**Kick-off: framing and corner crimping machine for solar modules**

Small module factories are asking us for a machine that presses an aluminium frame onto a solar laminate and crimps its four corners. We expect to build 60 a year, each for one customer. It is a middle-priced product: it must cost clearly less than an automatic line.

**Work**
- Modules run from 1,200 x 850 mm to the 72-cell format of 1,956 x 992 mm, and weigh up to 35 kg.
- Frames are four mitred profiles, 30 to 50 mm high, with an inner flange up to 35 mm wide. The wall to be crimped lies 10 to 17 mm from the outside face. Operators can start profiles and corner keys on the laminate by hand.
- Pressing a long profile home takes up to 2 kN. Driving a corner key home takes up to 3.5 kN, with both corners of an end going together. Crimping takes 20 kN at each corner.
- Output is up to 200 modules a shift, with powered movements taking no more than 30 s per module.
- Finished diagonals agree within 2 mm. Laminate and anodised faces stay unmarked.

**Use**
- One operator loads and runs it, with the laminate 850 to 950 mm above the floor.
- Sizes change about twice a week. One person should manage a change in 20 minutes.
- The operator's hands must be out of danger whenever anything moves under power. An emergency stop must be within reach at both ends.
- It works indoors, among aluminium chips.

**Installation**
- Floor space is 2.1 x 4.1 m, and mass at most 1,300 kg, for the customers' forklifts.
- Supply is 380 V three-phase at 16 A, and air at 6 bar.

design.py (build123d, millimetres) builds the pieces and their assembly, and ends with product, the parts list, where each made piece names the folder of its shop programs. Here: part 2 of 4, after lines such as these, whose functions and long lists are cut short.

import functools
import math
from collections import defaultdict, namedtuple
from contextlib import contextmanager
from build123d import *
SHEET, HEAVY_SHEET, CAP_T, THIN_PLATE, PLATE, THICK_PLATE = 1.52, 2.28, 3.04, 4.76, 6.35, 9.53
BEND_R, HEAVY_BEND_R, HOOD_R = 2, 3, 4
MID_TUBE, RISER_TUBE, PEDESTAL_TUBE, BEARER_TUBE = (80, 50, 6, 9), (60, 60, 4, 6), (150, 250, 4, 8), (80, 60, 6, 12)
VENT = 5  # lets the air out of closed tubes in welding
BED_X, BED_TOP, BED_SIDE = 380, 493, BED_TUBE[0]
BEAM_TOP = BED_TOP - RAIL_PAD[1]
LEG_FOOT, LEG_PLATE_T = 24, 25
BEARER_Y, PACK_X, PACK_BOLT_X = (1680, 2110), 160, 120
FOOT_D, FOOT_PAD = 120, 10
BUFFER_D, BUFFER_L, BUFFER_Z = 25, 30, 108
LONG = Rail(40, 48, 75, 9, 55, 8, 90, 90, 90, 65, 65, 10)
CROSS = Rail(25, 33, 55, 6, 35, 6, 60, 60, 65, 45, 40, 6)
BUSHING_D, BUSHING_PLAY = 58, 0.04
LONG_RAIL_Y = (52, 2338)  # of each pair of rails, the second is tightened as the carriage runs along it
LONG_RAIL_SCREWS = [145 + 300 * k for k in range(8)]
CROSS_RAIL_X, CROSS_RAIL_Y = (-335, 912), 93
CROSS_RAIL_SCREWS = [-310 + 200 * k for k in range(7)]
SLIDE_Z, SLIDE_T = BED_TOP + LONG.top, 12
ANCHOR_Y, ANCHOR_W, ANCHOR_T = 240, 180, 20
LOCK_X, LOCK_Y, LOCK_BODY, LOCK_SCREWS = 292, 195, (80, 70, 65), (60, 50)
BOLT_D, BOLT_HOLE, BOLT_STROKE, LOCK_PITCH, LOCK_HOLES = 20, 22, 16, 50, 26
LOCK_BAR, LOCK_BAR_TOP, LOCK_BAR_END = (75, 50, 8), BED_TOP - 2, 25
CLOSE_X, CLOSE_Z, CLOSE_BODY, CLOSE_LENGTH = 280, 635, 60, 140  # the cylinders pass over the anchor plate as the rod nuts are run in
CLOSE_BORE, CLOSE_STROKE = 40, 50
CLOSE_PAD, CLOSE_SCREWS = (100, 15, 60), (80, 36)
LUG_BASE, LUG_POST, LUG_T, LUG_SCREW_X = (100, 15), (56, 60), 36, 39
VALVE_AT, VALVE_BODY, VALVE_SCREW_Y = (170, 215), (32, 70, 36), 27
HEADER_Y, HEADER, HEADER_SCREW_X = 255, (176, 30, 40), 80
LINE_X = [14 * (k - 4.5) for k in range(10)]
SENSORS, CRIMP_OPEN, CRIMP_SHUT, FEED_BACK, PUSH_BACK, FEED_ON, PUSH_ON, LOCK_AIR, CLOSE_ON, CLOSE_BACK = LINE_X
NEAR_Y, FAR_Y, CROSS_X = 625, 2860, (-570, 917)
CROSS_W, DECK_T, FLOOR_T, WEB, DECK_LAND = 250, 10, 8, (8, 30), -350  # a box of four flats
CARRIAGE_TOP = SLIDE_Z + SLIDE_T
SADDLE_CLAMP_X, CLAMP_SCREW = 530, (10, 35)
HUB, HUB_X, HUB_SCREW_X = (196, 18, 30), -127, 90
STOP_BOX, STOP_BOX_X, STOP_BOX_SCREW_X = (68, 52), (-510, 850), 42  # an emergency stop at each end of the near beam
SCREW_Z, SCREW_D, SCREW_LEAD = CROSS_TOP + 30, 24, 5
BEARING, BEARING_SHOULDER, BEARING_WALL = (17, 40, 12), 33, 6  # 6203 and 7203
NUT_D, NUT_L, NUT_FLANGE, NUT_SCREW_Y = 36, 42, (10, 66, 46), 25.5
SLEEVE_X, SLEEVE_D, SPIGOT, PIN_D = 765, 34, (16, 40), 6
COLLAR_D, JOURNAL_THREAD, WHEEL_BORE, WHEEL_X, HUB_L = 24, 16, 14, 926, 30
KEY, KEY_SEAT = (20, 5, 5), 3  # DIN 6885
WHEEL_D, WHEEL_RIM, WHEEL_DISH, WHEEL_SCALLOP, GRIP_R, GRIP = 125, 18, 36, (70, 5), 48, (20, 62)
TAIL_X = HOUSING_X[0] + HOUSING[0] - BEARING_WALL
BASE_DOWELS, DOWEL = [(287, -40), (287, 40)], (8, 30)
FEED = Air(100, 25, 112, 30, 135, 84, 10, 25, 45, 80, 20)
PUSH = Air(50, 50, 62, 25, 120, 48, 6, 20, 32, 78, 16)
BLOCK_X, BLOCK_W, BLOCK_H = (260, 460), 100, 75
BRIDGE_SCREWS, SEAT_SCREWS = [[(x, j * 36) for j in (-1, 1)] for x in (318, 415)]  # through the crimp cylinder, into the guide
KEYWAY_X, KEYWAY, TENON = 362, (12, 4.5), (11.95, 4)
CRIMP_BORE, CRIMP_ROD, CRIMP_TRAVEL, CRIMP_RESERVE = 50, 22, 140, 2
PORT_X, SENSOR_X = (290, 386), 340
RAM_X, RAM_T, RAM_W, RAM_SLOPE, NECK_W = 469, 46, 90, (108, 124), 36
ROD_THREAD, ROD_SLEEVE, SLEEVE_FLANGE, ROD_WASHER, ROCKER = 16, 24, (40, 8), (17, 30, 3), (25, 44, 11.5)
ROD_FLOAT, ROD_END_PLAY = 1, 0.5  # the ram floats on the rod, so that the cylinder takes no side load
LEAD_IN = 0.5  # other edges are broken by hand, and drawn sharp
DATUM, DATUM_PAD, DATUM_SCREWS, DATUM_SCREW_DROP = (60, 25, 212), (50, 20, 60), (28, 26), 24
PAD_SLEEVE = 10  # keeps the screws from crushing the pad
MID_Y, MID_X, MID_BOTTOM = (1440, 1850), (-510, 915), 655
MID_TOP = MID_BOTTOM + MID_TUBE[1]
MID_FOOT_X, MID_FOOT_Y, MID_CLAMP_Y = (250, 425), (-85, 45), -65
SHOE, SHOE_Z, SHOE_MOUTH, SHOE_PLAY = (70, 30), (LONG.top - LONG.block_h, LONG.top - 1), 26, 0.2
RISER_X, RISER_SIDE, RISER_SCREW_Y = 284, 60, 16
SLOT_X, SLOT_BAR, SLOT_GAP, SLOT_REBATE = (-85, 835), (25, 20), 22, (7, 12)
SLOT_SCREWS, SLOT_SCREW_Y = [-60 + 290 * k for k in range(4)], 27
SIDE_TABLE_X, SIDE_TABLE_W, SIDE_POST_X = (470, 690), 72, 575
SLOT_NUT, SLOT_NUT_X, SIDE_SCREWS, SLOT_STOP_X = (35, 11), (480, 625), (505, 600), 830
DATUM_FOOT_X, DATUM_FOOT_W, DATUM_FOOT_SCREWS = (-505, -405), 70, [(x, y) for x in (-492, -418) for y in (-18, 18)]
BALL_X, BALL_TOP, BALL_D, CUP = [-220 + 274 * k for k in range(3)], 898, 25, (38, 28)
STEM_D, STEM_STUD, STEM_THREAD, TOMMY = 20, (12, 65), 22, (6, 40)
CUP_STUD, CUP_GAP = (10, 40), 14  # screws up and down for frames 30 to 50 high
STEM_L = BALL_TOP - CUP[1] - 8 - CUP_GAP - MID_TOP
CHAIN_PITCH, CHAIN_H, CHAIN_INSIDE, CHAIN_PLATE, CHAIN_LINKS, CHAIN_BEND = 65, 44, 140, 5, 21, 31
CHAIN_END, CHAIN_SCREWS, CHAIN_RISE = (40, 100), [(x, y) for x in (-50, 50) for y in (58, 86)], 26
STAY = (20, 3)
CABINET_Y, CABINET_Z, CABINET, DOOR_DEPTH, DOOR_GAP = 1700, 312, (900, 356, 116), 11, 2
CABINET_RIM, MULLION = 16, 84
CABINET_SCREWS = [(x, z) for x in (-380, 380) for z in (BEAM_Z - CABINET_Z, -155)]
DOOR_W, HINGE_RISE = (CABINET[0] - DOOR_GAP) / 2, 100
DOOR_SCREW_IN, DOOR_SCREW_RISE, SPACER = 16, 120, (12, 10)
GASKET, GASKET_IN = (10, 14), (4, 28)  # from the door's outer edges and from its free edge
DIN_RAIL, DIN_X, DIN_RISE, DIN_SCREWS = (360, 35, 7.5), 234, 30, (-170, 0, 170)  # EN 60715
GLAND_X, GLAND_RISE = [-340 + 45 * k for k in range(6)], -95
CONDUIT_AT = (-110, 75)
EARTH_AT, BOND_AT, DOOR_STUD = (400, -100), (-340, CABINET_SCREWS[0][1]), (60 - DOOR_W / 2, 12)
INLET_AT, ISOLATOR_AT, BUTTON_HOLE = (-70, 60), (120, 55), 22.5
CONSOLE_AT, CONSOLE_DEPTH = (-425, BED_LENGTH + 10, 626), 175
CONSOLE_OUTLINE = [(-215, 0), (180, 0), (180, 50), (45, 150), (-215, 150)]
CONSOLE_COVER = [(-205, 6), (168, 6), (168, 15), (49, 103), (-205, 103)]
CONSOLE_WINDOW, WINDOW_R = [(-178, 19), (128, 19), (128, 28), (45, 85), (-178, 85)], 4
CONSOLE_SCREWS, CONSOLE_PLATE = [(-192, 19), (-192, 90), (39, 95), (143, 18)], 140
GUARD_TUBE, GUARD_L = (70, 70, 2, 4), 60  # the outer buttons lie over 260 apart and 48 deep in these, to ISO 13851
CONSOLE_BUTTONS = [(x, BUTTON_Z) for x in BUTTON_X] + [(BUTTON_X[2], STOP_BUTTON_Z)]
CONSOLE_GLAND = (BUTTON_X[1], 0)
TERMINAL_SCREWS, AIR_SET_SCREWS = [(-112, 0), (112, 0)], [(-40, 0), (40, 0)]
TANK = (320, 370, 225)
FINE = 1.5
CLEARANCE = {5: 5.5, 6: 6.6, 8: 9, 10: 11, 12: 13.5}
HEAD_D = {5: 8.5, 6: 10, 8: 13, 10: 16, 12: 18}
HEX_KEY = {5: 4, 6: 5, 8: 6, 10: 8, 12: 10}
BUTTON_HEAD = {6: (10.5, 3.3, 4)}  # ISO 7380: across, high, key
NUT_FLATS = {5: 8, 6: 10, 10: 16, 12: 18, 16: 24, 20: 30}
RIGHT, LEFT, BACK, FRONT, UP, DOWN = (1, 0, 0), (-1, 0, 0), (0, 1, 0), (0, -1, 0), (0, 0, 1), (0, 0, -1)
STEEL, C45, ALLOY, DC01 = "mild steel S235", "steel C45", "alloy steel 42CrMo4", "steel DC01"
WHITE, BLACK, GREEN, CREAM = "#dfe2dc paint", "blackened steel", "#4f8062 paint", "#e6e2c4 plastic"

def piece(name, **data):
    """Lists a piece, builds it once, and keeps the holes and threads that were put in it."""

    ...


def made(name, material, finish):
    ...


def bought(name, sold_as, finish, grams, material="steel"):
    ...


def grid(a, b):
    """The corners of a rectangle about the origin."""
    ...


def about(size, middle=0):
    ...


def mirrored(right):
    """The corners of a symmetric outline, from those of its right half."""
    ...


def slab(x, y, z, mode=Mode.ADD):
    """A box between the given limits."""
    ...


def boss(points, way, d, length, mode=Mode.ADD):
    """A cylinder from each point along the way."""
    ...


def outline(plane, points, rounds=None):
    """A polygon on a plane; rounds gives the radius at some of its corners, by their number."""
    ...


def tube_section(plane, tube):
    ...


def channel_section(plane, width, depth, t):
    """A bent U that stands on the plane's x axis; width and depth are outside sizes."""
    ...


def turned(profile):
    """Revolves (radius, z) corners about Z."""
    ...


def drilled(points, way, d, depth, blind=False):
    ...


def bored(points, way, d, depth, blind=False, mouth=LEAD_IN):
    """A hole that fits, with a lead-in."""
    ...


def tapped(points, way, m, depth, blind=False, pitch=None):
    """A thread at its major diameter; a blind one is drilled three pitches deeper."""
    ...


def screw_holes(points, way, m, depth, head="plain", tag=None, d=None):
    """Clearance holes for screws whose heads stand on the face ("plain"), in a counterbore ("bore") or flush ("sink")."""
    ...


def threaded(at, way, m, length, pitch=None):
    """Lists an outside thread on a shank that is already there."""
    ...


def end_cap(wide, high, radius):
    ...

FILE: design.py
@made("Datum foot", STEEL, WHITE)
def make_datum_foot():
    with BuildPart() as foot:
        slab(DATUM_FOOT_X, about(DATUM_FOOT_W), (0, SLIDE_T))
        screw_holes([(x, y, SLIDE_T) for x, y in DATUM_FOOT_SCREWS], DOWN, 6, SLIDE_T)
    return foot.part


@made("Middle tube", STEEL, WHITE)
def make_middle_tube():
    top, wall = MID_TUBE[1] / 2, MID_TUBE[2]
    with BuildPart() as tube:
        extrude(tube_section(Plane.YZ.offset(MID_X[0]), MID_TUBE), MID_X[1] - MID_X[0], dir=RIGHT)
        tapped([(x, j * SLOT_SCREW_Y, top) for j in (-1, 1) for x in SLOT_SCREWS], DOWN, 6, wall)
        tapped([(x, y, top) for x, y in DATUM_FOOT_SCREWS], DOWN, 6, wall)
        drilled([(x, 0, top) for x in BALL_X], DOWN, STEM_STUD[0] + 0.5, MID_TUBE[1])
        tapped([(SLOT_STOP_X, 0, top)], DOWN, 6, wall)
    return tube.part


@made("Middle cap", STEEL, WHITE)
def make_middle_cap():
    return end_cap(*MID_TUBE[:2], MID_TUBE[3])


@made("Middle riser", STEEL, WHITE)
def make_middle_riser():
    with BuildPart() as riser:
        with BuildSketch():
            Rectangle(RISER_SIDE, RISER_SIDE)
        extrude(amount=MID_BOTTOM - CARRIAGE_TOP)
        tapped([(0, j * RISER_SCREW_Y, 0) for j in (-1, 1)], UP, 10, 20, blind=True)
    return riser.part


@made("Middle foot", STEEL, WHITE)
def make_middle_foot():
    """The right one, in the bed's x; the left one is turned over."""
    with BuildPart() as foot:
        slab(MID_FOOT_X, MID_FOOT_Y, about(SLIDE_T))
        screw_holes([(BED_X + x, y, SLIDE_T / 2) for x, y in grid(LONG.pattern, LONG.pattern)], DOWN, LONG.bolt, SLIDE_T)
        screw_holes([(RISER_X, j * RISER_SCREW_Y, -SLIDE_T / 2) for j in (-1, 1)], UP, 10, SLIDE_T)
        drilled([(BED_X, MID_CLAMP_Y, SLIDE_T / 2)], DOWN, CLEARANCE[CLAMP_SCREW[0]], SLIDE_T)
    return foot.part


@made("Clamp shoe", STEEL, BLACK)
def make_clamp_shoe():
    """Floats on the SBR40 shaft under a middle foot; its screw draws its jaws up against the shaft, so the ball bushing takes none of the grip.

    z = 0 is the rail's seat.
    """
    (wide, long), (low, top) = SHOE, SHOE_Z
    with BuildPart() as shoe:
        slab(about(wide), about(long), SHOE_Z)
        bored([(0, -long / 2, LONG.centre)], BACK, LONG.d + SHOE_PLAY, long)
        slab(about(SHOE_MOUTH), about(long), (low, LONG.centre), Mode.SUBTRACT)
        tapped([(0, 0, top)], DOWN, CLAMP_SCREW[0], top - LONG.centre - LONG.d / 2 + 1)
    return shoe.part


@made("Slot bar", STEEL, BLACK)
def make_slot_bar():
    """Two of them make a T-slot about y = 0; x = 0 is the middle of the screws."""
    (wide, high), (deep, tall), near = SLOT_BAR, SLOT_REBATE, SLOT_GAP / 2
    middle = sum(SLOT_SCREWS) / len(SLOT_SCREWS)
    with BuildPart() as bar:
        section = [(near, high), (near, tall), (near + deep, tall), (near + deep, 0), (near + wide, 0), (near + wide, high)]
        extrude(outline(Plane.YZ, section), (SLOT_X[1] - SLOT_X[0]) / 2, both=True)
        screw_holes([(x - middle, SLOT_SCREW_Y, high) for x in SLOT_SCREWS], DOWN, 6, high, "bore")
    return bar.part


@made("Slot nut", STEEL, BLACK)
def make_slot_nut():
    with BuildPart() as nut:
        slab(SLOT_NUT_X, about(SLOT_NUT[0]), (-SLOT_NUT[1], 0))
        tapped([(x, 0, 0) for x in SIDE_SCREWS], DOWN, 10, SLOT_NUT[1])
    return nut.part


@made("Side table", STEEL, WHITE)
def make_side_table():
    with BuildPart() as table:
        slab(SIDE_TABLE_X, about(SIDE_TABLE_W), (0, SLIDE_T))
        screw_holes([(x, 0, SLIDE_T) for x in SIDE_SCREWS], DOWN, 10, SLIDE_T)
    return table.part


@made("Ball stem", STEEL, WHITE)
def make_ball_stem():
    r, (stud, long), c = STEM_D / 2, STEM_STUD, LEAD_IN
    with BuildPart() as stem:
        turned([(0, -long), (stud / 2 - 1, -long), (stud / 2, 1 - long), (stud / 2, 0), (r, 0), (r, STEM_L - c), (r - c, STEM_L), (0, STEM_L)])
        tapped([(0, 0, STEM_L)], DOWN, CUP_STUD[0], CUP_STUD[1] - 3, blind=True)
        drilled([(0, r, TOMMY[1])], FRONT, TOMMY[0], STEM_D)  # for a tommy bar
        threaded((0, 0, -long), UP, stud, STEM_THREAD)
    return stem.part


# ======================================================================== Cabinet and console

def pan(wide, high, deep):
    """A sheet with four flanges that rise along +Z; the corners are left open by the bend's size."""
    corner = BEND_R + SHEET
    extrude(channel_section(Plane.XZ, wide, deep, SHEET), high / 2 - corner, both=True)
    extrude(channel_section(Plane.YZ, high, deep, SHEET), wide / 2 - corner, both=True)


CABINET_WALL = CABINET[2] - THIN_PLATE
DIN_HOLES = [i * DIN_X + x for i in (-1, 1) for x in DIN_SCREWS]
DOOR_SCREWS = grid(2 * DOOR_SCREW_IN + DOOR_GAP, 2 * DOOR_SCREW_RISE)


@made("Cabinet", DC01, WHITE)
def make_cabinet():
    """Back, top and bottom; it lies on its back, x along the bed and y up. Its ends and its frame are seam welded to it."""
    wide, high, _ = CABINET
    with BuildPart() as cabinet:
        extrude(channel_section(Plane.YZ, high, CABINET_WALL, SHEET), wide / 2 - SHEET, both=True)
        screw_holes([(x, y, SHEET) for x, y in CABINET_SCREWS], DOWN, 8, SHEET)
        screw_holes([(x, DIN_RISE, SHEET) for x in DIN_HOLES], DOWN, 5, SHEET, tag="rail")
        screw_holes([(*EARTH_AT, 0)], UP, 6, SHEET, tag="earth")
        drilled([(*BOND_AT, SHEET)], DOWN, CLEARANCE[6], SHEET)
        drilled([(x, GLAND_RISE, SHEET) for x in GLAND_X], DOWN, 16.5, SHEET)
    return cabinet.part


def cabinet_end(*holes):
    """Lies flat: x counts up the cabinet, y out from its back."""
    half = CABINET[1] / 2
    with BuildPart() as end:
        extrude(outline(Plane.XY, mirrored([(half, 0), (half, CABINET_WALL)]), dict.fromkeys((0, 3), BEND_R + SHEET)), SHEET, dir=UP)
        for place, d in holes:
            drilled([(*place, SHEET)], DOWN, d, SHEET)
    return end.part


@made("Near cabinet end", DC01, WHITE)
def make_near_cabinet_end():
    return cabinet_end((CONDUIT_AT, 20.5))


@made("Far cabinet end", DC01, WHITE)
def make_far_cabinet_end():
    return cabinet_end((INLET_AT, 20.5), (ISOLATOR_AT, BUTTON_HOLE))


@made("Cabinet frame", STEEL, WHITE)
def make_cabinet_frame():
    """The gaskets of both doors close on it all round; its mullion lies behind the gap between them."""
    wide, high, _ = CABINET
    opening = (wide - MULLION) / 2 - CABINET_RIM
    with BuildPart() as frame:
        with BuildSketch():
            Rectangle(wide, high)
            with GridLocations(opening + MULLION, 0, 2, 1):
                RectangleRounded(opening, high - 2 * CABINET_RIM, WINDOW_R, mode=Mode.SUBTRACT)
        extrude(amount=THIN_PLATE)
        tapped([(x, y, THIN_PLATE) for x, y in DOOR_SCREWS], DOWN, 6, THIN_PLATE)
    return frame.part


@made("Cabinet door", DC01, "#c9dccb paint")
def make_cabinet_door():
    """Lies on its face; the free edge is at +X. Its screws and its open corners lie outside the gasket."""
    with BuildPart() as leaf:
        pan(DOOR_W, CABINET[1], DOOR_DEPTH)
        screw_holes([(DOOR_W / 2 - DOOR_SCREW_IN, j * DOOR_SCREW_RISE, 0) for j in (-1, 1)], UP, 6, SHEET)
    return leaf.part


@made("Console base", DC01, WHITE)
def make_console_base():
    """A U whose walls have the desk's outline; the front wall has the hatch, the rear wall the buttons."""
    half, t = CONSOLE_DEPTH / 2, HEAVY_SHEET
    with BuildPart() as base:
        extrude(channel_section(Plane.YZ, CONSOLE_DEPTH, CONSOLE_OUTLINE[3][1], t), -CONSOLE_OUTLINE[0][0], both=True)
        extrude(outline(Plane.XZ, CONSOLE_OUTLINE, dict.fromkeys((2, 3, 4), HOOD_R)), half, both=True, mode=Mode.INTERSECT)
        extrude(outline(Plane.XZ.offset(half), CONSOLE_WINDOW, dict.fromkeys((0, 1, 3, 4), WINDOW_R)), t, dir=BACK, mode=Mode.SUBTRACT)
        drilled([(x, -half, z) for x, z in CONSOLE_SCREWS], BACK, CLEARANCE[5], t)
        drilled([(x, half, z) for x, z in CONSOLE_BUTTONS], FRONT, BUTTON_HOLE, t)
        drilled([(*CONSOLE_GLAND, t)], DOWN, 16.5, t)
    return base.part


@made("Console hood", DC01, WHITE)
def make_console_hood():
    with BuildPart() as hood:
        inside = outline(Plane.XY, CONSOLE_OUTLINE, dict.fromkeys((2, 3, 4), HOOD_R))
        with BuildSketch(Plane.XZ):
            add(inside)
            offset(amount=HEAVY_SHEET, kind=Kind.INTERSECTION)
            add(inside, mode=Mode.SUBTRACT)
            split(bisect_by=Plane.ZX)
        extrude(amount=CONSOLE_DEPTH / 2, both=True)
    return hood.part


@made("Console cover", DC01, GREEN)
def make_console_cover():
    with BuildPart() as cover:
        extrude(outline(Plane.XY, CONSOLE_COVER), SHEET, dir=UP)
        screw_holes([(x, y, SHEET) for x, y in CONSOLE_SCREWS], DOWN, 5, SHEET)
    return cover.part


@made("Button guard", STEEL, WHITE)
def make_button_guard():
    """Fingers reach the button in it, but no forearm, elbow, hip or knee."""
    with BuildPart() as guard:
        extrude(tube_section(Plane.XY, GUARD_TUBE), GUARD_L, dir=UP)
    return guard.part


CONSOLE_POST_L = CONSOLE_AT[2] - THIN_PLATE - BEAM_TOP


@made("Console plate", STEEL, WHITE)
def make_console_plate():  # spreads the post's load under the console's floor
    with BuildPart() as plate:
        with BuildSketch():
            RectangleRounded(CONSOLE_PLATE, CONSOLE_PLATE, 10)
        extrude(amount=THIN_PLATE)
    return plate.part


@made("Console post", STEEL, WHITE)
def make_console_post():
    with BuildPart() as post:
        extrude(tube_section(Plane.XY, RISER_TUBE), CONSOLE_POST_L, dir=UP)
        drilled([(0, RISER_TUBE[1] / 2, CONSOLE_POST_L / 2)], FRONT, VENT, RISER_TUBE[2])
    return post.part


# ======================================================================== Bought: rails and blocks

def rail_section(plane, rail):
    foot, web = rail.base / 2, rail.d / 5
    right = [(foot, 0), (foot, rail.flange), (2.2 * web, rail.flange), (web, rail.centre - 2.2 * web)]
    with BuildSketch(plane) as sketch:
        Polygon(*mirrored(right), align=None)
        with Locations((0, rail.centre)):
            Circle(rail.d / 2)
    return sketch.sketch


def open_bore(plane, rail, d):
    """The room for the shaft and its support in an open bushing; the plane's origin lies on the rail's seat."""
    with BuildSketch(plane) as sketch:
        with Locations((0, rail.centre)):
            Circle(d / 2)
        Polygon((-0.62 * rail.d, 0), (0.62 * rail.d, 0), (0.17 * rail.d, rail.centre), (-0.17 * rail.d, rail.centre), align=None)
    return sketch.sketch


@bought("Long rail", "supported shaft rail SBR40 x 2286, hardened, one end tapped M10", "polished steel", 29000)
def make_long_rail():
    with BuildPart() as rail:
        extrude(rail_section(Plane.XZ.offset(-LONG_RAIL_Y[0]), LONG), LONG_RAIL_Y[1] - LONG_RAIL_Y[0], dir=BACK)
        screw_holes([(i * LONG.gauge / 2, y, LONG.flange) for i in (-1, 1) for y in LONG_RAIL_SCREWS], DOWN, LONG.screw, LONG.flange)
        tapped([(0, LONG_RAIL_Y[1], LONG.centre)], FRONT, 10, 22, blind=True)
    return rail.part


@bought("Cross rail", "supported shaft rail SBR25 x 1247", "polished steel", 6600)
def make_cross_rail():
    with BuildPart() as rail:
        extrude(rail_section(Plane.YZ.offset(CROSS_RAIL_X[0]), CROSS), CROSS_RAIL_X[1] - CROSS_RAIL_X[0], dir=RIGHT)
        screw_holes([(x, j * CROSS.gauge / 2, CROSS.flange) for j in (-1, 1) for x in CROSS_RAIL_SCREWS], DOWN, CROSS.screw, CROSS.flange)
    return rail.part


def rail_block(plane, rail, bore, thread):
    with BuildPart() as block:
        with BuildSketch(plane):
            with Locations((0, rail.top)):
                Rectangle(rail.block_w, rail.block_h, align=(Align.CENTER, Align.MAX))
        extrude(amount=rail.block_l / 2, both=True)
        extrude(open_bore(plane, rail, bore), rail.block_l / 2, both=True, mode=Mode.SUBTRACT)
        tapped([(x, y, rail.top) for x, y in grid(rail.pattern, rail.pattern)], DOWN, rail.bolt, thread)
    return block.part


def long_bushing():
    with BuildPart() as bushing:
        boss([(0, -LONG.block_l / 2, LONG.centre)], BACK, BUSHING_D, LONG.block_l)
        extrude(open_bore(Plane.XZ, LONG, LONG.d + BUSHING_PLAY), LONG.block_l / 2, both=True, mode=Mode.SUBTRACT)
        slab(about(BUSHING_D), about(LONG.block_l), (0, LONG.top - LONG.block_h), Mode.SUBTRACT)
    return bushing.part


# The light anchor, whose blocks take 7 kN each, slides; the near beam (4 kN a block) and the middle beams roll.
PLAIN_NAME = "open plain bearing block for SBR40 with PTFE liner and wipers"
HEAVY_NAME = "open linear ball bearing block for SBR40, self-aligning heavy-duty ball bushing with seals, 13 kN"
ROLLING_NAME = "open linear ball bearing block SBR40UU, ball bushing with seals, 4 kN"


@bought("Long block", PLAIN_NAME, "#9cc4a6 paint", 850, "aluminium")
def make_long_block():
    return rail_block(Plane.XZ, LONG, BUSHING_D, 20)


@bought("Long bushing", PLAIN_NAME, "black rubber", 600)
def make_long_bushing():
    return long_bushing()


@bought("Beam block", HEAVY_NAME, "#9cc4a6 paint", 850, "aluminium")
def make_beam_block():
    return rail_block(Plane.XZ, LONG, BUSHING_D, 20)


@bought("Beam ball bushing", HEAVY_NAME, "black rubber", 500)
def make_beam_ball_bushing():
    return long_bushing()


@bought("Middle block", ROLLING_NAME, "#9cc4a6 paint", 850, "aluminium")
def make_middle_block():
    return rail_block(Plane.XZ, LONG, BUSHING_D, 20)


@bought("Middle ball bushing", ROLLING_NAME, "black rubber", 600)
def make_middle_ball_bushing():
    return long_bushing()


@bought("Cross block", "open plain bearing block for SBR25 with PTFE liner and wipers", "aluminium", 450, "aluminium")
def make_cross_block():
    return rail_block(Plane.YZ, CROSS, CROSS.d + BUSHING_PLAY, 13)


# ======================================================================== Bought: cylinders
# The feed, pusher and closing cylinders lie along X with their rods toward +X; x = 0 is the mounting face.

AIR_NIPPLE, OIL_NIPPLE, PISTON_PLAY = (13, 18), (14, 24), 0.06
FEED_NAME = "air cylinder, bore 100, stroke 25, 6 bar, with reed switch"
PUSH_NAME = "air cylinder, bore 50, stroke 50, 6 bar, with reed switch"
CLOSE_NAME = "hydraulic cylinder, bore 40, stroke 50, 70 bar, long thread, rear flange, with reed switch"
LOCK_NAME = "shot pin air cylinder, bore 50, stroke 16, 6 bar, spring engaged, with reed switch"
CRIMP_NAME = "hydraulic block cylinder, bore 50, rod 22, stroke 140, 250 bar, honed, with wear rings, keyways, hose fittings and end switch"


def air_cap(air, front):
    x = -air.cap if front else -air.length
    with BuildPart() as cap:
        with BuildSketch(Plane.YZ.offset(x)):
            RectangleRounded(air.side, air.side, air.side / 14)
        extrude(amount=air.cap)
        boss([(x + air.cap / 2, 0, -air.side / 2)], DOWN, *AIR_NIPPLE)
        corners = grid(air.pattern, air.pattern)
        if front:
            boss([(0, 0, 0)], RIGHT, air.boss, 14)
            boss([(x, 0, 0)], RIGHT, air.rod + PISTON_PLAY, air.cap + 14, Mode.SUBTRACT)
            tapped([(0, y, z) for y, z in corners], LEFT, air.screw, air.cap)
        else:
            tapped([(x + air.cap, y, z) for y, z in corners], LEFT, air.screw, air.screw + 3)
            boss([(x, y, z) for y, z in corners], RIGHT, 1.7 * air.screw, 5, Mode.SUBTRACT)
            with BuildSketch(Plane.YZ.offset(x)):  # the die casting's pockets, between eight ribs
                RectangleRounded(0.88 * air.side, 0.88 * air.side, 2)
                Circle(0.19 * air.side, mode=Mode.SUBTRACT)
                with PolarLocations(0, 4, angular_range=180):
                    Rectangle(1.3 * air.side, 0.06 * air.side, mode=Mode.SUBTRACT)
                with Locations(*corners):
                    Rectangle(2.6 * air.screw, 2.6 * air.screw, mode=Mode.SUBTRACT)
            extrude(amount=6, mode=Mode.SUBTRACT)
    return cap.part


def air_barrel(air):
    """The tube between the caps, with its tie rods and the reed switch on its side."""
    start, long, outside = air.cap - air.length, air.length - 2 * air.cap, air.bore + 6
    with BuildPart() as barrel:
        boss([(start, 0, 0)], RIGHT, outside, long)
        for y, z in grid(air.pattern, air.pattern):
            boss([(start, y, z)], RIGHT, air.screw + 2, long)
            for x, way in ((start, LEFT), (start + long, RIGHT)):
                boss([(x, y, z)], way, air.screw, air.screw + 2)
                threaded((x, y, z), way, air.screw, air.screw + 2)
        for angle in (45, 135):
            with Locations(Location((start + long / 2, 0, 0), (angle, 0, 0))):
                Box(long, air.pattern * math.sqrt(2), 2)
        slab((start + 10, start + 38), about(9), (-outside / 2 - 7, 2 - outside / 2))
        boss([(start, 0, 0)], RIGHT, air.bore, long, Mode.SUBTRACT)
    return barrel.part


def air_rod(air):
    start, thread = air.cap - air.length, 2 * air.thread
    with BuildPart() as rod:
        boss([(start, 0, 0)], RIGHT, air.bore - PISTON_PLAY, air.length - 2 * air.cap - air.stroke)
        boss([(start, 0, 0)], RIGHT, air.rod, air.reach - thread - start)
        boss([(air.reach, 0, 0)], LEFT, air.thread, thread)
        threaded((air.reach, 0, 0), LEFT, air.thread, thread, FINE)
    return rod.part


@bought("Feed cylinder front", FEED_NAME, "#33363b paint", 950, "aluminium")
def make_feed_cylinder_front():
    return air_cap(FEED, True)


@bought("Feed cylinder rear", FEED_NAME, "#33363b paint", 850, "aluminium")
def make_feed_cylinder_rear():
    return air_cap(FEED, False)


@bought("Feed cylinder barrel", FEED_NAME, "aluminium", 500, "aluminium")
def make_feed_cylinder_barrel():
    return air_barrel(FEED)


@bought("Feed cylinder rod", FEED_NAME, "chrome", 1400)
def make_feed_cylinder_rod():
    return air_rod(FEED)


@bought("Pusher cylinder front", PUSH_NAME, "#33363b paint", 240, "aluminium")
def make_pusher_cylinder_front():
    return air_cap(PUSH, True)


@bought("Pusher cylinder rear", PUSH_NAME, "#33363b paint", 220, "aluminium")
def make_pusher_cylinder_rear():
    return air_cap(PUSH, False)


@bought("Pusher cylinder barrel", PUSH_NAME, "aluminium", 200, "aluminium")
def make_pusher_cylinder_barrel():
    return air_barrel(PUSH)


@bought("Pusher cylinder rod", PUSH_NAME, "chrome", 450)
def make_pusher_cylinder_rod():
    return air_rod(PUSH)


CLOSE_FLANGE, CLOSE_PISTON, CLOSE_PORTS = 12, (40, 25), (32, 122)
CLOSE_SEAT = NEAR_Y - CROSS_W / 2 - CLOSE_PAD[1]


@bought("Closing cylinder", CLOSE_NAME, "black paint", 3100)
def make_closing_cylinder():
    with BuildPart() as body:
        slab((0, CLOSE_FLANGE), about(CLOSE_PAD[0]), about(CLOSE_PAD[2]))
        boss([(0, 0, 0)], RIGHT, CLOSE_BODY - 8, CLOSE_LENGTH)
        for x in CLOSE_PORTS:
            slab((x - 18, x + 18), about(CLOSE_BODY), about(CLOSE_BODY))
        boss([(CLOSE_PORTS[0], y, z) for y, z in grid(CLOSE_BODY - 16, CLOSE_BODY - 16)], RIGHT, 7, CLOSE_PORTS[1] - CLOSE_PORTS[0])
        slab((CLOSE_PORTS[0] + 30, CLOSE_PORTS[1] - 30), about(10), (0, CLOSE_BODY / 2))  # reed switch
        boss([(x, CLOSE_BODY / 2, 0) for x in CLOSE_PORTS], BACK, *OIL_NIPPLE)
        boss([(CLOSE_PISTON[0], 0, 0)], RIGHT, CLOSE_BORE, CLOSE_PISTON[1] + CLOSE_STROKE, Mode.SUBTRACT)
        boss([(CLOSE_PISTON[0], 0, 0)], RIGHT, 20 + PISTON_PLAY, CLOSE_LENGTH, Mode.SUBTRACT)
        screw_holes([(CLOSE_FLANGE, y, z) for y, z in grid(*CLOSE_SCREWS)], LEFT, 8, CLOSE_FLANGE)
    return body.part


@bought("Closing cylinder rod", CLOSE_NAME, BLACK, 700)
def make_closing_cylinder_rod():
    """Its two nuts set the closed length anywhere between two holes of the lock bars."""
    tip, thread = CLOSE_SEAT - ANCHOR_Y + LUG_T / 2 + 14, LUG_T + LOCK_PITCH + 22
    with BuildPart() as rod:
        boss([(CLOSE_PISTON[0], 0, 0)], RIGHT, CLOSE_BORE - PISTON_PLAY, CLOSE_PISTON[1])
        boss([(CLOSE_PISTON[0], 0, 0)], RIGHT, 20, tip - thread - CLOSE_PISTON[0])
        boss([(tip, 0, 0)], LEFT, 16, thread)
        threaded((tip, 0, 0), LEFT, 16, thread, FINE)
    return rod.part


LOCK_PISTON, LOCK_PORT_Z = (-45, 14), -52


@bought("Lock cylinder", LOCK_NAME, "black paint", 900, "aluminium")
def make_lock_cylinder():
    """Hangs under z = 0."""
    wide, long, high = LOCK_BODY
    with BuildPart() as body:
        slab(about(wide), about(long), (-high, 0))
        boss([(0, 0, -high)], DOWN, 36, 18)
        boss([(0, -long / 2, LOCK_PORT_Z)], FRONT, *AIR_NIPPLE)
        slab(about(9), (long / 2, long / 2 + 7), about(28, LOCK_PISTON[0]))  # reed switch, made when the bolt is down in its hole
        boss([(0, 0, LOCK_PISTON[0])], UP, 50, LOCK_PISTON[1] + BOLT_STROKE, Mode.SUBTRACT)
        boss([(0, 0, LOCK_PISTON[0])], DOWN, BOLT_D + PISTON_PLAY, high, Mode.SUBTRACT)
        screw_holes([(x, y, -high) for x, y in grid(*LOCK_SCREWS)], UP, 8, high)
    return body.part


@bought("Lock bolt", LOCK_NAME, "steel", 300)
def make_lock_bolt():
    tip = LOCK_BAR_TOP - LOCK_BAR[2] - 3 - SLIDE_Z
    with BuildPart() as bolt:
        boss([(0, 0, LOCK_PISTON[0])], UP, 50 - PISTON_PLAY, LOCK_PISTON[1])
        boss([(0, 0, LOCK_PISTON[0])], DOWN, BOLT_D, LOCK_PISTON[0] - tip)
        chamfer(bolt.edges().sort_by(Axis.Z)[0], 2)
    return bolt.part


CRIMP_PISTON, SENSOR_SOCKET = (274, 22), (10, 14)
ROD_SHOULDER = RAM_X - ROD_END_PLAY - ROD_WASHER[2]
ROD_NUT_X = RAM_X + RAM_T + SLEEVE_FLANGE[1]


@bought("Crimp cylinder", CRIMP_NAME, BLACK, 8800)
def make_crimp_cylinder():
    """In a head's x, about its own axis; it is turned over to bring its ports to the other side."""
    (start, piston), half, side = CRIMP_PISTON, BLOCK_H / 2, BLOCK_W / 2
    with BuildPart() as body:
        slab(BLOCK_X, about(BLOCK_W), about(BLOCK_H))
        for k in (-1, 1):
            slab(about(KEYWAY[0], KEYWAY_X), about(BLOCK_W), (k * half, k * (half - KEYWAY[1])), Mode.SUBTRACT)
        with BuildSketch(Plane.XZ.offset(-side)):
            with Locations(*[(x, 0) for x in PORT_X]):
                RegularPolygon(19 / 2, 6, major_radius=False)
        extrude(amount=-7)
        boss([(x, side, 0) for x in PORT_X], BACK, *OIL_NIPPLE)
        boss([(SENSOR_X, side, 0)], BACK, *SENSOR_SOCKET)
        boss([(start - CRIMP_RESERVE, 0, 0)], RIGHT, CRIMP_BORE, piston + CRIMP_TRAVEL, Mode.SUBTRACT)
        boss([(start, 0, 0)], RIGHT, CRIMP_ROD + PISTON_PLAY, BLOCK_X[1] - start, Mode.SUBTRACT)
        screw_holes([(x, y, half) for x, y in BRIDGE_SCREWS + SEAT_SCREWS], DOWN, 10, BLOCK_H)
    return body.part


@bought("Crimp cylinder rod", CRIMP_NAME, "chrome", 950)
def make_crimp_cylinder_rod():
    (start, piston), tip = CRIMP_PISTON, ROD_NUT_X + 18
    with BuildPart() as rod:
        boss([(start, 0, 0)], RIGHT, CRIMP_BORE - PISTON_PLAY, piston)
        boss([(start, 0, 0)], RIGHT, CRIMP_ROD, ROD_SHOULDER - start)
        boss([(tip, 0, 0)], LEFT, ROD_THREAD, tip - ROD_SHOULDER)
        with BuildSketch(Plane.YZ.offset(tip)):  # holds the rod while its nut is tightened
            RegularPolygon(4, 6, major_radius=False)
        extrude(amount=-8, mode=Mode.SUBTRACT)
        threaded((tip, 0, 0), LEFT, ROD_THREAD, 2 * ROD_THREAD, FINE)
    return rod.part


@bought("Rod washer", "hardened washer ISO 7089 16, 300 HV", BLACK, 11)
def make_rod_washer():
    return plain_ring(*ROD_WASHER)


@bought("Rocker washer", "spherical washer and seat DIN 6319 C and D 25", BLACK, 85)
def make_rocker_washer():
    return plain_ring(*ROCKER)


# ======================================================================== Bought: width drive, clamp screws, feet, balls

LEAD_NAME, WHEEL_NAME = "trapezoidal lead screw Tr24x5 with turned ends and bronze flange nut", "handwheel 125 with steel hub and folding grip"


@bought("Lead screw", LEAD_NAME, BLACK, 3200)
def make_lead_screw():
    """In the beam's x."""
    with BuildPart() as screw:
        boss([(TAIL_X, 0, 0)], RIGHT, SCREW_D, SLEEVE_X - TAIL_X)
        boss([(TAIL_X, 0, 0)], LEFT, BEARING[0] + 0.012, BEARING[2] + 1)  # k6 seat
        boss([(SLEEVE_X, 0, 0)], RIGHT, SPIGOT[0] - 0.02, SPIGOT[1])
        boss([(SLEEVE_X + SPIGOT[1] / 2, 0, -SPIGOT[0])], UP, PIN_D, 2 * SPIGOT[0], Mode.SUBTRACT)
    return screw.part


@bought("Lead nut", LEAD_NAME, "bronze", 380, "bronze")
def make_lead_nut():
    t, wide, high = NUT_FLANGE
    with BuildPart() as nut:
        with BuildSketch(Plane.YZ):
            Circle(wide / 2)
            Rectangle(wide, high, mode=Mode.INTERSECT)
        extrude(amount=-t)
        boss([(0, 0, 0)], RIGHT, NUT_D, NUT_L)
        boss([(-t, 0, 0)], RIGHT, SCREW_D + 0.1, NUT_L + t, Mode.SUBTRACT)
        screw_holes([(-t, j * NUT_SCREW_Y, 0) for j in (-1, 1)], RIGHT, 6, t)
    return nut.part


def bearing_ring(inner):
    bore, outside, wide = BEARING
    return plain_ring(bore, 24.4, wide) if inner else plain_ring(24.5, outside, wide)


@bought("Thrust bearing inner", "angular contact ball bearing 7203 B 2RS", "steel", 22)
def make_thrust_bearing_inner():
    return bearing_ring(True)


@bought("Thrust bearing outer", "angular contact ball bearing 7203 B 2RS", "steel", 43)
def make_thrust_bearing_outer():
    return bearing_ring(False)


@piece("Tail bearing inner", bought="BEARING 6203")
def make_tail_bearing_inner():
    return bearing_ring(True)


@piece("Tail bearing outer", bought="BEARING 6203")
def make_tail_bearing_outer():
    return bearing_ring(False)


def spring_pin(d, long):
    with BuildPart() as pin:
        boss([(0, 0, 0)], UP, d, long)
        chamfer(pin.edges().filter_by(GeomType.CIRCLE), d / 10)
    return pin.part


@bought("Cross pin", "slotted spring pin ISO 8752 6 x 30", BLACK, 4, "spring steel")
def make_cross_pin():
    return spring_pin(PIN_D, 30)


@bought("Dowel", "slotted spring pin ISO 8752 8 x 30", BLACK, 7, "spring steel")
def make_dowel():
    return spring_pin(*DOWEL)


@bought("Wheel key", "parallel key DIN 6885 A 5 x 5 x 20", "steel", 4)
def make_wheel_key():
    with BuildPart() as key:
        with BuildSketch(Plane.YZ):
            SlotOverall(KEY[0], KEY[1], rotation=90)
        extrude(amount=KEY[2])
    return key.part


GRIP_SEAT = WHEEL_DISH + 6


@bought("Handwheel", WHEEL_NAME, "black plastic", 330, "bakelite")
def make_handwheel():
    """About Z, with the keyway toward +X."""
    rim, hub = (WHEEL_D - WHEEL_RIM) / 2, 17
    with BuildPart() as wheel:
        turned([(0, 0), (hub, 0), (hub, 20), (rim, WHEEL_DISH - 4), (rim, WHEEL_DISH + 2), (hub, HUB_L), (0, HUB_L)])
        with Locations((0, 0, WHEEL_DISH)):
            Torus(rim, WHEEL_RIM / 2)
        with BuildSketch():
            with PolarLocations((WHEEL_D + WHEEL_SCALLOP[0]) / 2 - WHEEL_SCALLOP[1], 6):
                Circle(WHEEL_SCALLOP[0] / 2)
        extrude(amount=WHEEL_DISH + WHEEL_RIM, mode=Mode.SUBTRACT)
        boss([(0, GRIP_R, WHEEL_DISH - 3)], UP, GRIP[0] - 2, GRIP_SEAT - WHEEL_DISH + 6)
        boss([(0, 0, 0)], UP, WHEEL_BORE, HUB_L, Mode.SUBTRACT)
        slab((0, WHEEL_BORE / 2 - KEY_SEAT + KEY[2] + 0.3), about(KEY[1] + 0.03), (0, HUB_L), Mode.SUBTRACT)
        tapped([(hub, 0, 11)], LEFT, 6, hub - WHEEL_BORE / 2)
    return wheel.part


@bought("Wheel grip", WHEEL_NAME, "black plastic", 40, "bakelite")
def make_wheel_grip():
    r, long = GRIP[0] / 2, GRIP[1]
    with BuildPart() as grip:
        turned([(0, 0), (r - 3, 0), (r - 3, 16), (r, long - 18), (r, long - 3), (r - 3, long), (0, long)])
    return grip.part

@bought("Clamp screw", "socket set screw M10x35 with brass tip", BLACK, 17)
def make_clamp_screw():
    """The tip, at the origin, bears on a rail's shaft."""
    m, long = CLAMP_SCREW
    with BuildPart() as screw:
        boss([(0, 0, 0)], UP, m, long)
        with BuildSketch(Plane.XY.offset(long)):
            RegularPolygon(m / 4, 6, major_radius=False)
        extrude(amount=-m / 2, mode=Mode.SUBTRACT)
        threaded((0, 0, 0), UP, m, long)
    return screw.part


@bought("Levelling foot", "levelling foot 120, M20 stem", BLACK, 600)
def make_levelling_foot():
    r = FOOT_D / 2
    with BuildPart() as foot:
        turned([(0, FOOT_PAD), (r, FOOT_PAD), (r - 2, LEG_FOOT - 10), (10, LEG_FOOT - 10), (10, 100), (0, 100)])
        threaded((0, 0, 100), DOWN, 20, 110 - LEG_FOOT)
    return foot.part


@bought("Foot pad", "levelling foot 120, M20 stem", "black rubber", 190, "rubber")
def make_foot_pad():
    with BuildPart() as pad:
        boss([(0, 0, 0)], UP, FOOT_D, FOOT_PAD)
    return pad.part


@bought("Buffer", "rubber buffer 25 x 30, M8 stud", "black rubber", 35, "rubber")
def make_buffer():
    with BuildPart() as buffer:
        boss([(0, 0, 0)], UP, BUFFER_D, BUFFER_L)
        boss([(0, 0, 0)], DOWN, 8, 10)
        threaded((0, 0, 0), DOWN, 8, 10)
    return buffer.part


CUP_Z = MID_TOP + STEM_L + CUP_GAP
BALL_RISE = BALL_TOP - BALL_D / 2 - CUP_Z


@bought("Ball cup", "ball transfer unit 25, M10x40 stud, nylon ball", "steel", 110)
def make_ball_cup():
    r, high, (m, stud) = CUP[0] / 2, CUP[1], CUP_STUD
    with BuildPart() as cup:
        turned([(0, -stud), (m / 2, -stud), (m / 2, 0), (8, 0), (8, 6), (r, 15), (r, high - 4), (r - 5, high), (0, high)])
        with Locations((0, 0, BALL_RISE)):
            Sphere(BALL_D / 2, mode=Mode.SUBTRACT)
        threaded((0, 0, 0), DOWN, m, stud)
    return cup.part


@bought("Support ball", "ball transfer unit 25, M10x40 stud, nylon ball", "#b0283c plastic", 10, "PA6")
def make_support_ball():
    with BuildPart() as ball:
        Sphere(BALL_D / 2 - 0.02)
    return ball.part


# ======================================================================== Bought: cable chain
# A link runs along Y from the pin at its origin.

CHAIN_NAME, CHAIN_FINISH, CHAIN_PIN = "cable chain, pitch 65, inside 140 x 34, radius 120", "#4d7f60 plastic", 14


def link_plates(inner, length, pins):
    """Inner plates carry the pins, outer plates the holes."""
    start = CHAIN_INSIDE / 2 + (0 if inner else CHAIN_PLATE + 0.3)
    for i in (-1, 1):
        with BuildSketch(Plane.YZ.offset(i * start)) as plate:
            with Locations((length / 2, 0)):
                SlotCenterToCenter(length, CHAIN_H)
        extrude(plate.sketch, CHAIN_PLATE, dir=(i, 0, 0))
        if inner:
            boss([(i * start, y, 0) for y in pins], (i, 0, 0), CHAIN_PIN, 2 * CHAIN_PLATE + 1.5)
        else:
            boss([(i * start, y, 0) for y in pins], (i, 0, 0), CHAIN_PIN + 0.1, CHAIN_PLATE, Mode.SUBTRACT)
    return start


def chain_link(inner):
    with BuildPart() as link:
        half = link_plates(inner, CHAIN_PITCH, (0, CHAIN_PITCH))
        slab((-half, half), (CHAIN_PITCH / 2 - 1.5, CHAIN_PITCH / 2 + 1.5), (2 - CHAIN_H / 2 + 1, 2 - CHAIN_H / 2 + STAY[1]))
    return link.part


@bought("Inner chain link", CHAIN_NAME, CHAIN_FINISH, 70, "PA6-GF30")
def make_inner_chain_link():
    return chain_link(True)


@bought("Outer chain link", CHAIN_NAME, CHAIN_FINISH, 65, "PA6-GF30")
def make_outer_chain_link():
    return chain_link(False)


@bought("Chain stay", CHAIN_NAME, "aluminium", 24, "aluminium")
def make_chain_stay():
    with BuildPart() as stay:
        Box(CHAIN_INSIDE + 2 * CHAIN_PLATE + 0.6, *STAY)
    return stay.part


@bought("Chain end", CHAIN_NAME, "zinc steel", 420)
def make_chain_end():
    seat = -CHAIN_RISE
    with BuildPart() as end:
        half = link_plates(True, CHAIN_END[1] - CHAIN_H / 2, (0,)) + CHAIN_PLATE
        slab((-half, half), CHAIN_END, (seat, seat + 5))
        for i in (-1, 1):
            slab((i * (half - CHAIN_PLATE), i * half), CHAIN_END, (seat, 0))
        screw_holes([(x, y, seat + 5) for x, y in CHAIN_SCREWS], DOWN, 6, 5)
    return end.part


# ======================================================================== Bought: valves and electrics

HEADER_PORT_Z, HEADER_NIPPLE = CHAIN_RISE, (12, 14)


@bought("Line header", "hose tees, 4 for oil and 5 for air, in a clamp bar", "dark grey paint", 1300)
def make_line_header():
    """Each line of the chain enters at the front and leaves at the top and, except for the lock air, at the rear."""
    long, wide, high = HEADER
    with BuildPart() as header:
        slab(about(long), about(wide), (0, high))
        boss([(x, -wide / 2, HEADER_PORT_Z) for x in LINE_X[1:]], FRONT, *HEADER_NIPPLE)
        boss([(x, wide / 2, HEADER_PORT_Z) for x in LINE_X[1:] if x != LOCK_AIR], BACK, *HEADER_NIPPLE)
        boss([(x, 0, high) for x in LINE_X[1:]], UP, *HEADER_NIPPLE)
        screw_holes([(i * HEADER_SCREW_X, 0, high) for i in (-1, 1)], DOWN, 6, high)
    return header.part


VALVE_PORT_Y = (-16, 0, 16)


@bought("Lock valve", "3/2 hand lever air valve with detent, twin outlet", "black plastic", 260, "aluminium")
def make_lock_valve():
    wide, long, high = VALVE_BODY
    with BuildPart() as valve:
        slab(about(wide), about(long), (0, high))
        boss([(0, 0, high)], UP, 26, 14)
        boss([(0, 0, high)], UP, 8, 45)
        boss([(0, 0, high + 35)], UP, 14, 32)
        boss([(-wide / 2, y, high / 2) for y in VALVE_PORT_Y], LEFT, *AIR_NIPPLE)
        screw_holes([(0, j * VALVE_SCREW_Y, high) for j in (-1, 1)], DOWN, 5, high)
    return valve.part


HUB_PORTS = [15 * k for k in range(-5, 6)]


@bought("Sensor hub", "sensor distribution box, 10 M8 sockets and trunk, each with its own cores, 24 V", "grey plastic", 160, "PA6")
def make_sensor_hub():
    """Its back is y = 0, and its keyed sockets look toward -Y."""
    with BuildPart() as hub:
        slab(about(HUB[0]), (-HUB[1], 0), about(HUB[2]))
        boss([(x, -HUB[1], 0) for x in HUB_PORTS], FRONT, 10, 10)
        screw_holes([(i * HUB_SCREW_X, -HUB[1], 0) for i in (-1, 1)], BACK, 5, HUB[1])
    return hub.part


PACK_FOOT, STACK_X, STACK_Y, STACK_H = 6, (-150, -70), (-150, 150), 70
PACK_TOP = PACK_FOOT + TANK[2]
PACK_PORT_X, PACK_PORT_Z = [-140 + 20 * k for k in range(4)], PACK_TOP + 35
MOTOR_AT, MOTOR_D, MOTOR_BOX = (50, PACK_TOP + 82), 156, (-120, 40)


@bought("Power pack", "hydraulic power pack 380 V 1.5 kW, two-stage pump 12 L/min to 45 bar and 4.5 L/min to 160 bar, 30 L, with filter, relief, unloading, reducing and pilot check valves, flow regulator 4.5 L/min, two 4/3 solenoid valves 24 V, gauge and pressure switch", "#44586c paint", 85000)
def make_power_pack():
    span = BEARER_Y[1] - BEARER_Y[0]
    with BuildPart() as pack:
        with BuildSketch(Plane.XY.offset(PACK_FOOT)):
            RectangleRounded(TANK[0], TANK[1], 15)
        extrude(amount=TANK[2])
        for i in (-1, 1):
            slab((i * PACK_BOLT_X - 20, i * PACK_BOLT_X + 20), about(span + 36), (0, PACK_FOOT))
        slab((MOTOR_AT[0] - 60, MOTOR_AT[0] + 60), (-130, 20), (PACK_TOP, PACK_TOP + 25))
        boss([(MOTOR_AT[0], -175, MOTOR_AT[1])], BACK, MOTOR_D, 230)
        boss([(MOTOR_AT[0], 55, MOTOR_AT[1])], BACK, 110, 50)  # bell housing
        slab((MOTOR_AT[0] - 40, MOTOR_AT[0] + 40), (105, 170), (PACK_TOP, MOTOR_AT[1] + 40))  # gear pump
        slab((MOTOR_AT[0] + 60, MOTOR_AT[0] + 110), (MOTOR_BOX[0], MOTOR_BOX[0] + 90), (MOTOR_AT[1] - MOTOR_BOX[1], MOTOR_AT[1] + MOTOR_BOX[1]))  # terminal box
        slab(STACK_X, STACK_Y, (PACK_TOP, PACK_TOP + STACK_H))
        for y in (-75, 75):  # solenoid valves
            slab((STACK_X[0] + 17, STACK_X[1] - 17), (y - 35, y + 35), (PACK_TOP + STACK_H, PACK_TOP + STACK_H + 46))
            boss([(sum(STACK_X) / 2, y - 70, PACK_TOP + STACK_H + 24)], BACK, 40, 140)
        for y, way in zip(STACK_Y, (FRONT, BACK)):
            boss([(x, y, PACK_PORT_Z) for x in PACK_PORT_X], way, *OIL_NIPPLE)
        boss([(STACK_X[0], 0, PACK_PORT_Z)], LEFT, 60, 26)  # gauge
        boss([(130, 140, PACK_TOP)], UP, 44, 45)  # filler and breather
        screw_holes([(x, y, PACK_FOOT) for x, y in grid(2 * PACK_BOLT_X, span)], DOWN, 8, PACK_FOOT)
    return pack.part


TERMINAL, TERMINAL_PORTS, TERMINAL_PORT_Z = (170, 90, 40), [18 * (k - 3.5) for k in range(8)], 24
SIDE_PORT_Y = (38, 24, 10)  # two air lines and the reed switch of a side pusher


@bought("Valve terminal", "air valve terminal, three closed-centre 5/3 solenoid valves 24 V 2.5 W, flow controls, multipole plug", "aluminium", 1500, "aluminium")
def make_valve_terminal():
    long, wide, high = TERMINAL
    with BuildPart() as terminal:
        slab(about(long), about(wide), (0, high))
        slab(about(long + 70), about(30), (0, 8))
        for x in (-50, 0, 50):
            slab((x - 14, x + 14), about(wide + 30), (high, high + 35))
        boss([(x, -wide / 2, TERMINAL_PORT_Z) for x in TERMINAL_PORTS[3:]], FRONT, *AIR_NIPPLE)
        boss([(x, wide / 2, TERMINAL_PORT_Z) for x in TERMINAL_PORTS[:1] + TERMINAL_PORTS[4:]], BACK, *AIR_NIPPLE)
        boss([(-long / 2, j * y, TERMINAL_PORT_Z) for j in (-1, 1) for y in SIDE_PORT_Y], LEFT, *AIR_NIPPLE)
        boss([(long / 2 - 10, 0, high)], UP, 16, 20)
        screw_holes([(x, y, 8) for x, y in TERMINAL_SCREWS], DOWN, 6, 8)
    return terminal.part


AIR_SET_Z = 130


@bought("Air set", "lockable shut-off, filter-regulator, gauge, pressure switch and 24 V dump valve on a foot", "grey plastic", 1400, "aluminium")
def make_air_set():
    with BuildPart() as unit:
        slab(about(100), about(40), (0, 8))
        slab(about(50), about(8), (8, AIR_SET_Z))
        slab(about(46), about(130), (AIR_SET_Z - 23, AIR_SET_Z + 23))
        boss([(0, -35, AIR_SET_Z)], DOWN, 42, 95)
        boss([(0, -35, AIR_SET_Z)], UP, 34, 65)
        boss([(0, 35, AIR_SET_Z)], UP, 28, 55)
        boss([(0, -35, AIR_SET_Z)], LEFT, 40, 45)
        boss([(0, -83, AIR_SET_Z)], BACK, 16, 166)
        screw_holes([(x, y, 8) for x, y in AIR_SET_SCREWS], DOWN, 6, 8)
    return unit.part


@bought("Mounting rail", "top-hat rail 35 x 7.5 x 360", "zinc steel", 120)
def make_mounting_rail():
    long, wide, high = DIN_RAIL
    right = [(13.5, 0), (13.5, high - 1), (wide / 2, high - 1), (wide / 2, high), (12.5, high), (12.5, 1)]
    with BuildPart() as rail:
        extrude(outline(Plane.YZ, mirrored(right)), long / 2, both=True)
        screw_holes([(x, 0, 1) for x in DIN_SCREWS], DOWN, 5, 1)
    return rail.part


GEAR_H = 90
GEAR = {  # name: (middle along the rail, width, depth)
    "Main breaker": (345, 54, 72), "Contactor": (268, 90, 84), "Power supply": (190, 55, 88), "Safety relay": (135, 45, 88),
    "Two-hand relay": (90, 24, 88), "Controller": (-133, 150, 78), "Terminal row": (-300, 170, 65),
}


def rail_gear(name):
    """A housing that clips over the rail's flanges; its screw terminals lie in the steps above and below."""
    _, wide, deep = GEAR[name]
    with BuildPart() as gear:
        slab(about(wide), about(GEAR_H), (3, deep - 18))
        slab(about(wide), about(45), (deep - 18, deep))
        slab(about(wide), about(DIN_RAIL[1]), (DIN_RAIL[2] - 1, DIN_RAIL[2]), Mode.SUBTRACT)
        slab(about(wide), about(DIN_RAIL[1] - 3), (3, DIN_RAIL[2]), Mode.SUBTRACT)
        count = int(wide // 12)
        boss([((k - (count - 1) / 2) * 12, j * 34, deep - 18) for k in range(count) for j in (-1, 1)], DOWN, 6, 5, Mode.SUBTRACT)
    return gear.part


@bought("Main breaker", "three-pole circuit breaker, 400 V 10 A", "white plastic", 380, "PA6")
def make_main_breaker():
    return rail_gear("Main breaker")


@bought("Contactor", "twin contactor 400 V 9 A, 24 V coils, with 3.7 A overload relay", "dark grey plastic", 850, "PA6")
def make_contactor():
    return rail_gear("Contactor")


@bought("Power supply", "power supply 400 V to 24 V 5 A, fused", "aluminium", 650, "aluminium")
def make_power_supply():
    return rail_gear("Power supply")


@bought("Safety relay", "two-channel emergency stop relay with monitored reset, 24 V 4 W", "yellow plastic", 300, "PA6")
def make_safety_relay():
    return rail_gear("Safety relay")


@bought("Two-hand relay", "two-hand control relay, ISO 13851 type III C, 24 V 2 W, contacts 6 A", "yellow plastic", 200, "PA6")
def make_two_hand_relay():
    return rail_gear("Two-hand relay")


@bought("Controller", "programmable controller, 24 inputs, 16 outputs of 2 A, 24 V 10 W", "grey plastic", 600, "PC")
def make_controller():
    return rail_gear("Controller")


@bought("Terminal row", "row of 29 two-tier terminals and 3 earth terminals, 2.5 mm2", "blue plastic", 500, "PA6")
def make_terminal_row():
    return rail_gear("Terminal row")


def panel_part(m, behind, head, bore=0):
    """Goes through a panel at z = 0 and takes a nut behind it; head lists (diameter, height) steps."""
    with BuildPart() as part:
        boss([(0, 0, 0)], DOWN, m, behind)
        z = 0
        for d, high in head:
            boss([(0, 0, z)], UP, d, high)
            z += high
        if bore:
            boss([(0, 0, -behind)], UP, bore, behind + z, Mode.SUBTRACT)
        threaded((0, 0, 0), DOWN, m, min(behind, 16), FINE)
    return part.part


BUTTON_L = 45


@bought("Cable gland", "cable gland M16x1.5, long thread", "black plastic", 12, "PA6")
def make_cable_gland():
    return panel_part(16, 12, [(22, 5), (19, 18)], 8.2)


@bought("Conduit gland", "conduit gland M20x1.5", "dark grey plastic", 25, "PA6")
def make_conduit_gland():
    return panel_part(20, 14, [(30, 6), (28, 22)], 12)


@bought("Mains inlet", "five-pole appliance inlet 400 V 16 A, M20x1.5 neck", "red plastic", 160, "PA6")
def make_mains_inlet():
    return panel_part(20, 16, [(40, 12), (56, 50)])


@bought("Push button", "push button 22 mm, 24 V, with contact block", "green plastic", 45, "PA6")
def make_push_button():
    return panel_part(22, BUTTON_L, [(30, 9), (24, 3)])


@bought("Emergency stop", "emergency stop button 22 mm, 24 V, two break contacts", "red plastic", 70, "PA6")
def make_emergency_stop():
    return panel_part(22, BUTTON_L, [(30, 14), (40, 12)])


@bought("Mode switch", "key switch 22 mm, three positions, 24 V, with contact blocks", "black plastic", 80, "PA6")
def make_mode_switch():
    return panel_part(22, BUTTON_L, [(30, 9), (22, 14)])


@bought("Isolator", "padlockable three-pole rotary isolator 400 V 20 A, for a 22 mm hole", "red plastic", 150, "PA6")
def make_isolator():
    return panel_part(22, BUTTON_L, [(56, 8), (40, 22)])


@bought("Stop box", "emergency stop button in its enclosure, 24 V, two break contacts, with two cable glands", "yellow plastic", 210, "PC")
def make_stop_box():
    """Its back is z = 0."""
    side, deep = STOP_BOX
    with BuildPart() as box:
        with BuildSketch():
            RectangleRounded(side, side, 6)
        extrude(amount=deep)
        slab(about(2 * STOP_BOX_SCREW_X + 14), about(20), (0, 4))
        boss([(0, 0, deep)], UP, 30, 14)
        boss([(0, 0, deep + 14)], UP, 40, 12)
        boss([(i * 14, side / 2, deep / 2) for i in (-1, 1)], BACK, 15, 12)
        screw_holes([(i * STOP_BOX_SCREW_X, 0, 4) for i in (-1, 1)], DOWN, 5, 4)
    return box.part


@bought("Door gasket", "self-adhesive EPDM foam gasket 10 x 14, endless", "black rubber", 30, "foam")
def make_door_gasket():
    """Drawn at its free height; the shut door squeezes it to the height of the spacers."""
    (wide, high), (outer, free) = GASKET, GASKET_IN
    size = (DOOR_W - outer - free, CABINET[1] - 2 * outer)
    with BuildPart() as gasket:
        with BuildSketch():
            with Locations(((outer - free) / 2, 0)):
                RectangleRounded(*size, wide + 2)
                RectangleRounded(size[0] - 2 * wide, size[1] - 2 * wide, 2, mode=Mode.SUBTRACT)
        extrude(amount=high)
    return gasket.part


HINGE_D = 14


def hinge_half(reach, low):
    """Half a barrel about Z, with a flat back that reaches along X and is welded on."""
    boss([(0, 0, low)], UP, HINGE_D, 30)
    slab((0, reach), about(HINGE_D), (low, low + 30))


@bought("Hinge pin", "weld-on lift-off hinge 14 x 60, pin half", "black paint", 70)
def make_hinge_pin():
    with BuildPart() as half:
        hinge_half(-36, -30)
        boss([(0, 0, 0)], UP, 8, 20)
    return half.part


@bought("Hinge socket", "weld-on lift-off hinge 14 x 60, socket half", "black paint", 35)
def make_hinge_socket():
    with BuildPart() as half:
        hinge_half(-DOOR_DEPTH, 0)
        boss([(0, 0, 0)], UP, 8.2, 22, Mode.SUBTRACT)
    return half.part


@bought("Button ring", "ring nut M22x1.5 for push buttons", "black plastic", 4, "PA6")
def make_button_ring():
    with BuildPart() as ring:
        boss([(0, 0, 0)], UP, 29, 7)
        tapped([(0, 0, 0)], UP, 22, 7, pitch=FINE)
    return ring.part


def plain_ring(bore, outside, high):
    with BuildPart() as ring:
        turned([(bore / 2, 0), (outside / 2, 0), (outside / 2, high), (bore / 2, high)])
    return ring.part


@bought("Pad sleeve", "compression limiter 6.4 x 10 x 13, knurled", "zinc steel", 3)
def make_pad_sleeve():
    return plain_ring(6.4, PAD_SLEEVE + 0.04, DATUM_PAD[1] - 7)


EARTH_WASHER_T = 0.7


@bought("Earth washer", "toothed lock washer DIN 6797 A 6.4", "zinc steel", 0.4)
def make_earth_washer():
    return plain_ring(6.4, 11, EARTH_WASHER_T)


@bought("Door stud", "weld stud ISO 13918 M6x12", "copper", 3)
def make_door_stud():  # earths the door
    with BuildPart() as stud:
        boss([(0, 0, 0)], UP, 7.5, 1)
        boss([(0, 0, 0)], UP, 6, DOOR_STUD[1])
        threaded((0, 0, DOOR_STUD[1]), DOWN, 6, DOOR_STUD[1] - 1)
    return stud.part


@bought("Door spacer", "steel spacer 6.4 x 12 x 10", "steel", 6)
def make_door_spacer():
    return plain_ring(6.4, *SPACER)


@bought("Weld nut", "hexagon weld nut DIN 929 M5", "steel", 2)
def make_weld_nut():
    with BuildPart() as nut:
        with BuildSketch():
            RegularPolygon(5, 6, major_radius=False)
        extrude(amount=4)
        tapped([(0, 0, 0)], UP, 5, 4)
    return nut.part


# ======================================================================== Standard screws and nuts

@functools.cache
def make_screw(m, length):
    with BuildPart() as screw:
        boss([(0, 0, 0)], UP, HEAD_D[m], m)
        chamfer(screw.edges().sort_by(Axis.Z)[-1], m / 10)
        boss([(0, 0, 0)], DOWN, m, length)
        with BuildSketch(Plane.XY.offset(m)):
            RegularPolygon(HEX_KEY[m] / 2, 6, major_radius=False)
        extrude(amount=-0.55 * m, mode=Mode.SUBTRACT)
    return screw.part


@functools.cache
def make_button_screw(m, length):
    across, high, key = BUTTON_HEAD[m]
    rim, crown = (across / 2, 0.15 * high), (0.6 * key, high)
    with BuildPart() as screw:
        with BuildSketch(Plane.XZ):
            with BuildLine():
                Polyline(crown, (0, high), (0, -length), (m / 2, -length), (m / 2, 0), (across / 2, 0), rim)
                RadiusArc(rim, crown, -m)
            make_face()
        revolve(axis=Axis.Z)
        with BuildSketch(Plane.XY.offset(high)):
            RegularPolygon(key / 2, 6, major_radius=False)
        extrude(amount=-0.35 * m, mode=Mode.SUBTRACT)
    return screw.part


@functools.cache
def make_countersunk_screw(m, length):
    head = 1.12 * m
    with BuildPart() as screw:
        turned([(0, 0), (head, 0), (m / 2, m / 2 - head), (m / 2, -length), (0, -length)])
        with BuildSketch():
            RegularPolygon(0.3 * m, 6, major_radius=False)
        extrude(amount=-0.36 * m, mode=Mode.SUBTRACT)
    return screw.part


@functools.cache
def make_set_screw(m, length):
    with BuildPart() as screw:
        boss([(0, 0, 0)], DOWN, m, length)
        with BuildSketch():
            RegularPolygon(m / 4, 6, major_radius=False)
        extrude(amount=-m / 2, mode=Mode.SUBTRACT)
    return screw.part


@functools.cache
def make_nut(m, high):
    with BuildPart() as nut:
        with BuildSketch():
            RegularPolygon(NUT_FLATS[m] / 2, 6, major_radius=False)
            Circle(m / 2, mode=Mode.SUBTRACT)
        extrude(amount=high)
    return nut.part


# ======================================================================== Putting it together

PLACES, COPIES, BODIES = defaultdict(list), {}, defaultdict(list, frame=[])
JOINS, JOINTS, STOPS, COUPLES, DRIVES, TOOLS, LOOPS, CABLES = [], [], [], [], [], [], [], []
ORDER, NAMED, HEADS = [[]], {}, {}
Head = namedtuple("Head", "place carrier unit ports")


def at(origin, x=RIGHT, z=UP):
    return Plane(origin, x_dir=x, z_dir=z).location


def facing(origin, z):
    return Plane(origin, z_dir=z).location


def point(place, p):
    return [round(v, 3) for v in (place * Pos(*p)).position]


def heading(place, way):
    return [round(v, 6) for v in (place * Pos(*way)).position - place.position]


def copy(what, place, body):
    """A new copy of a piece, given by its function or, for a standard part, by its name."""
    name = getattr(what, "title", what) if callable(what) else what
    PLACES[name].append(place)
    label = f"{name}-{len(PLACES[name])}"
    COPIES[label] = (name, place, body)
    BODIES[body].append(label)
    return label
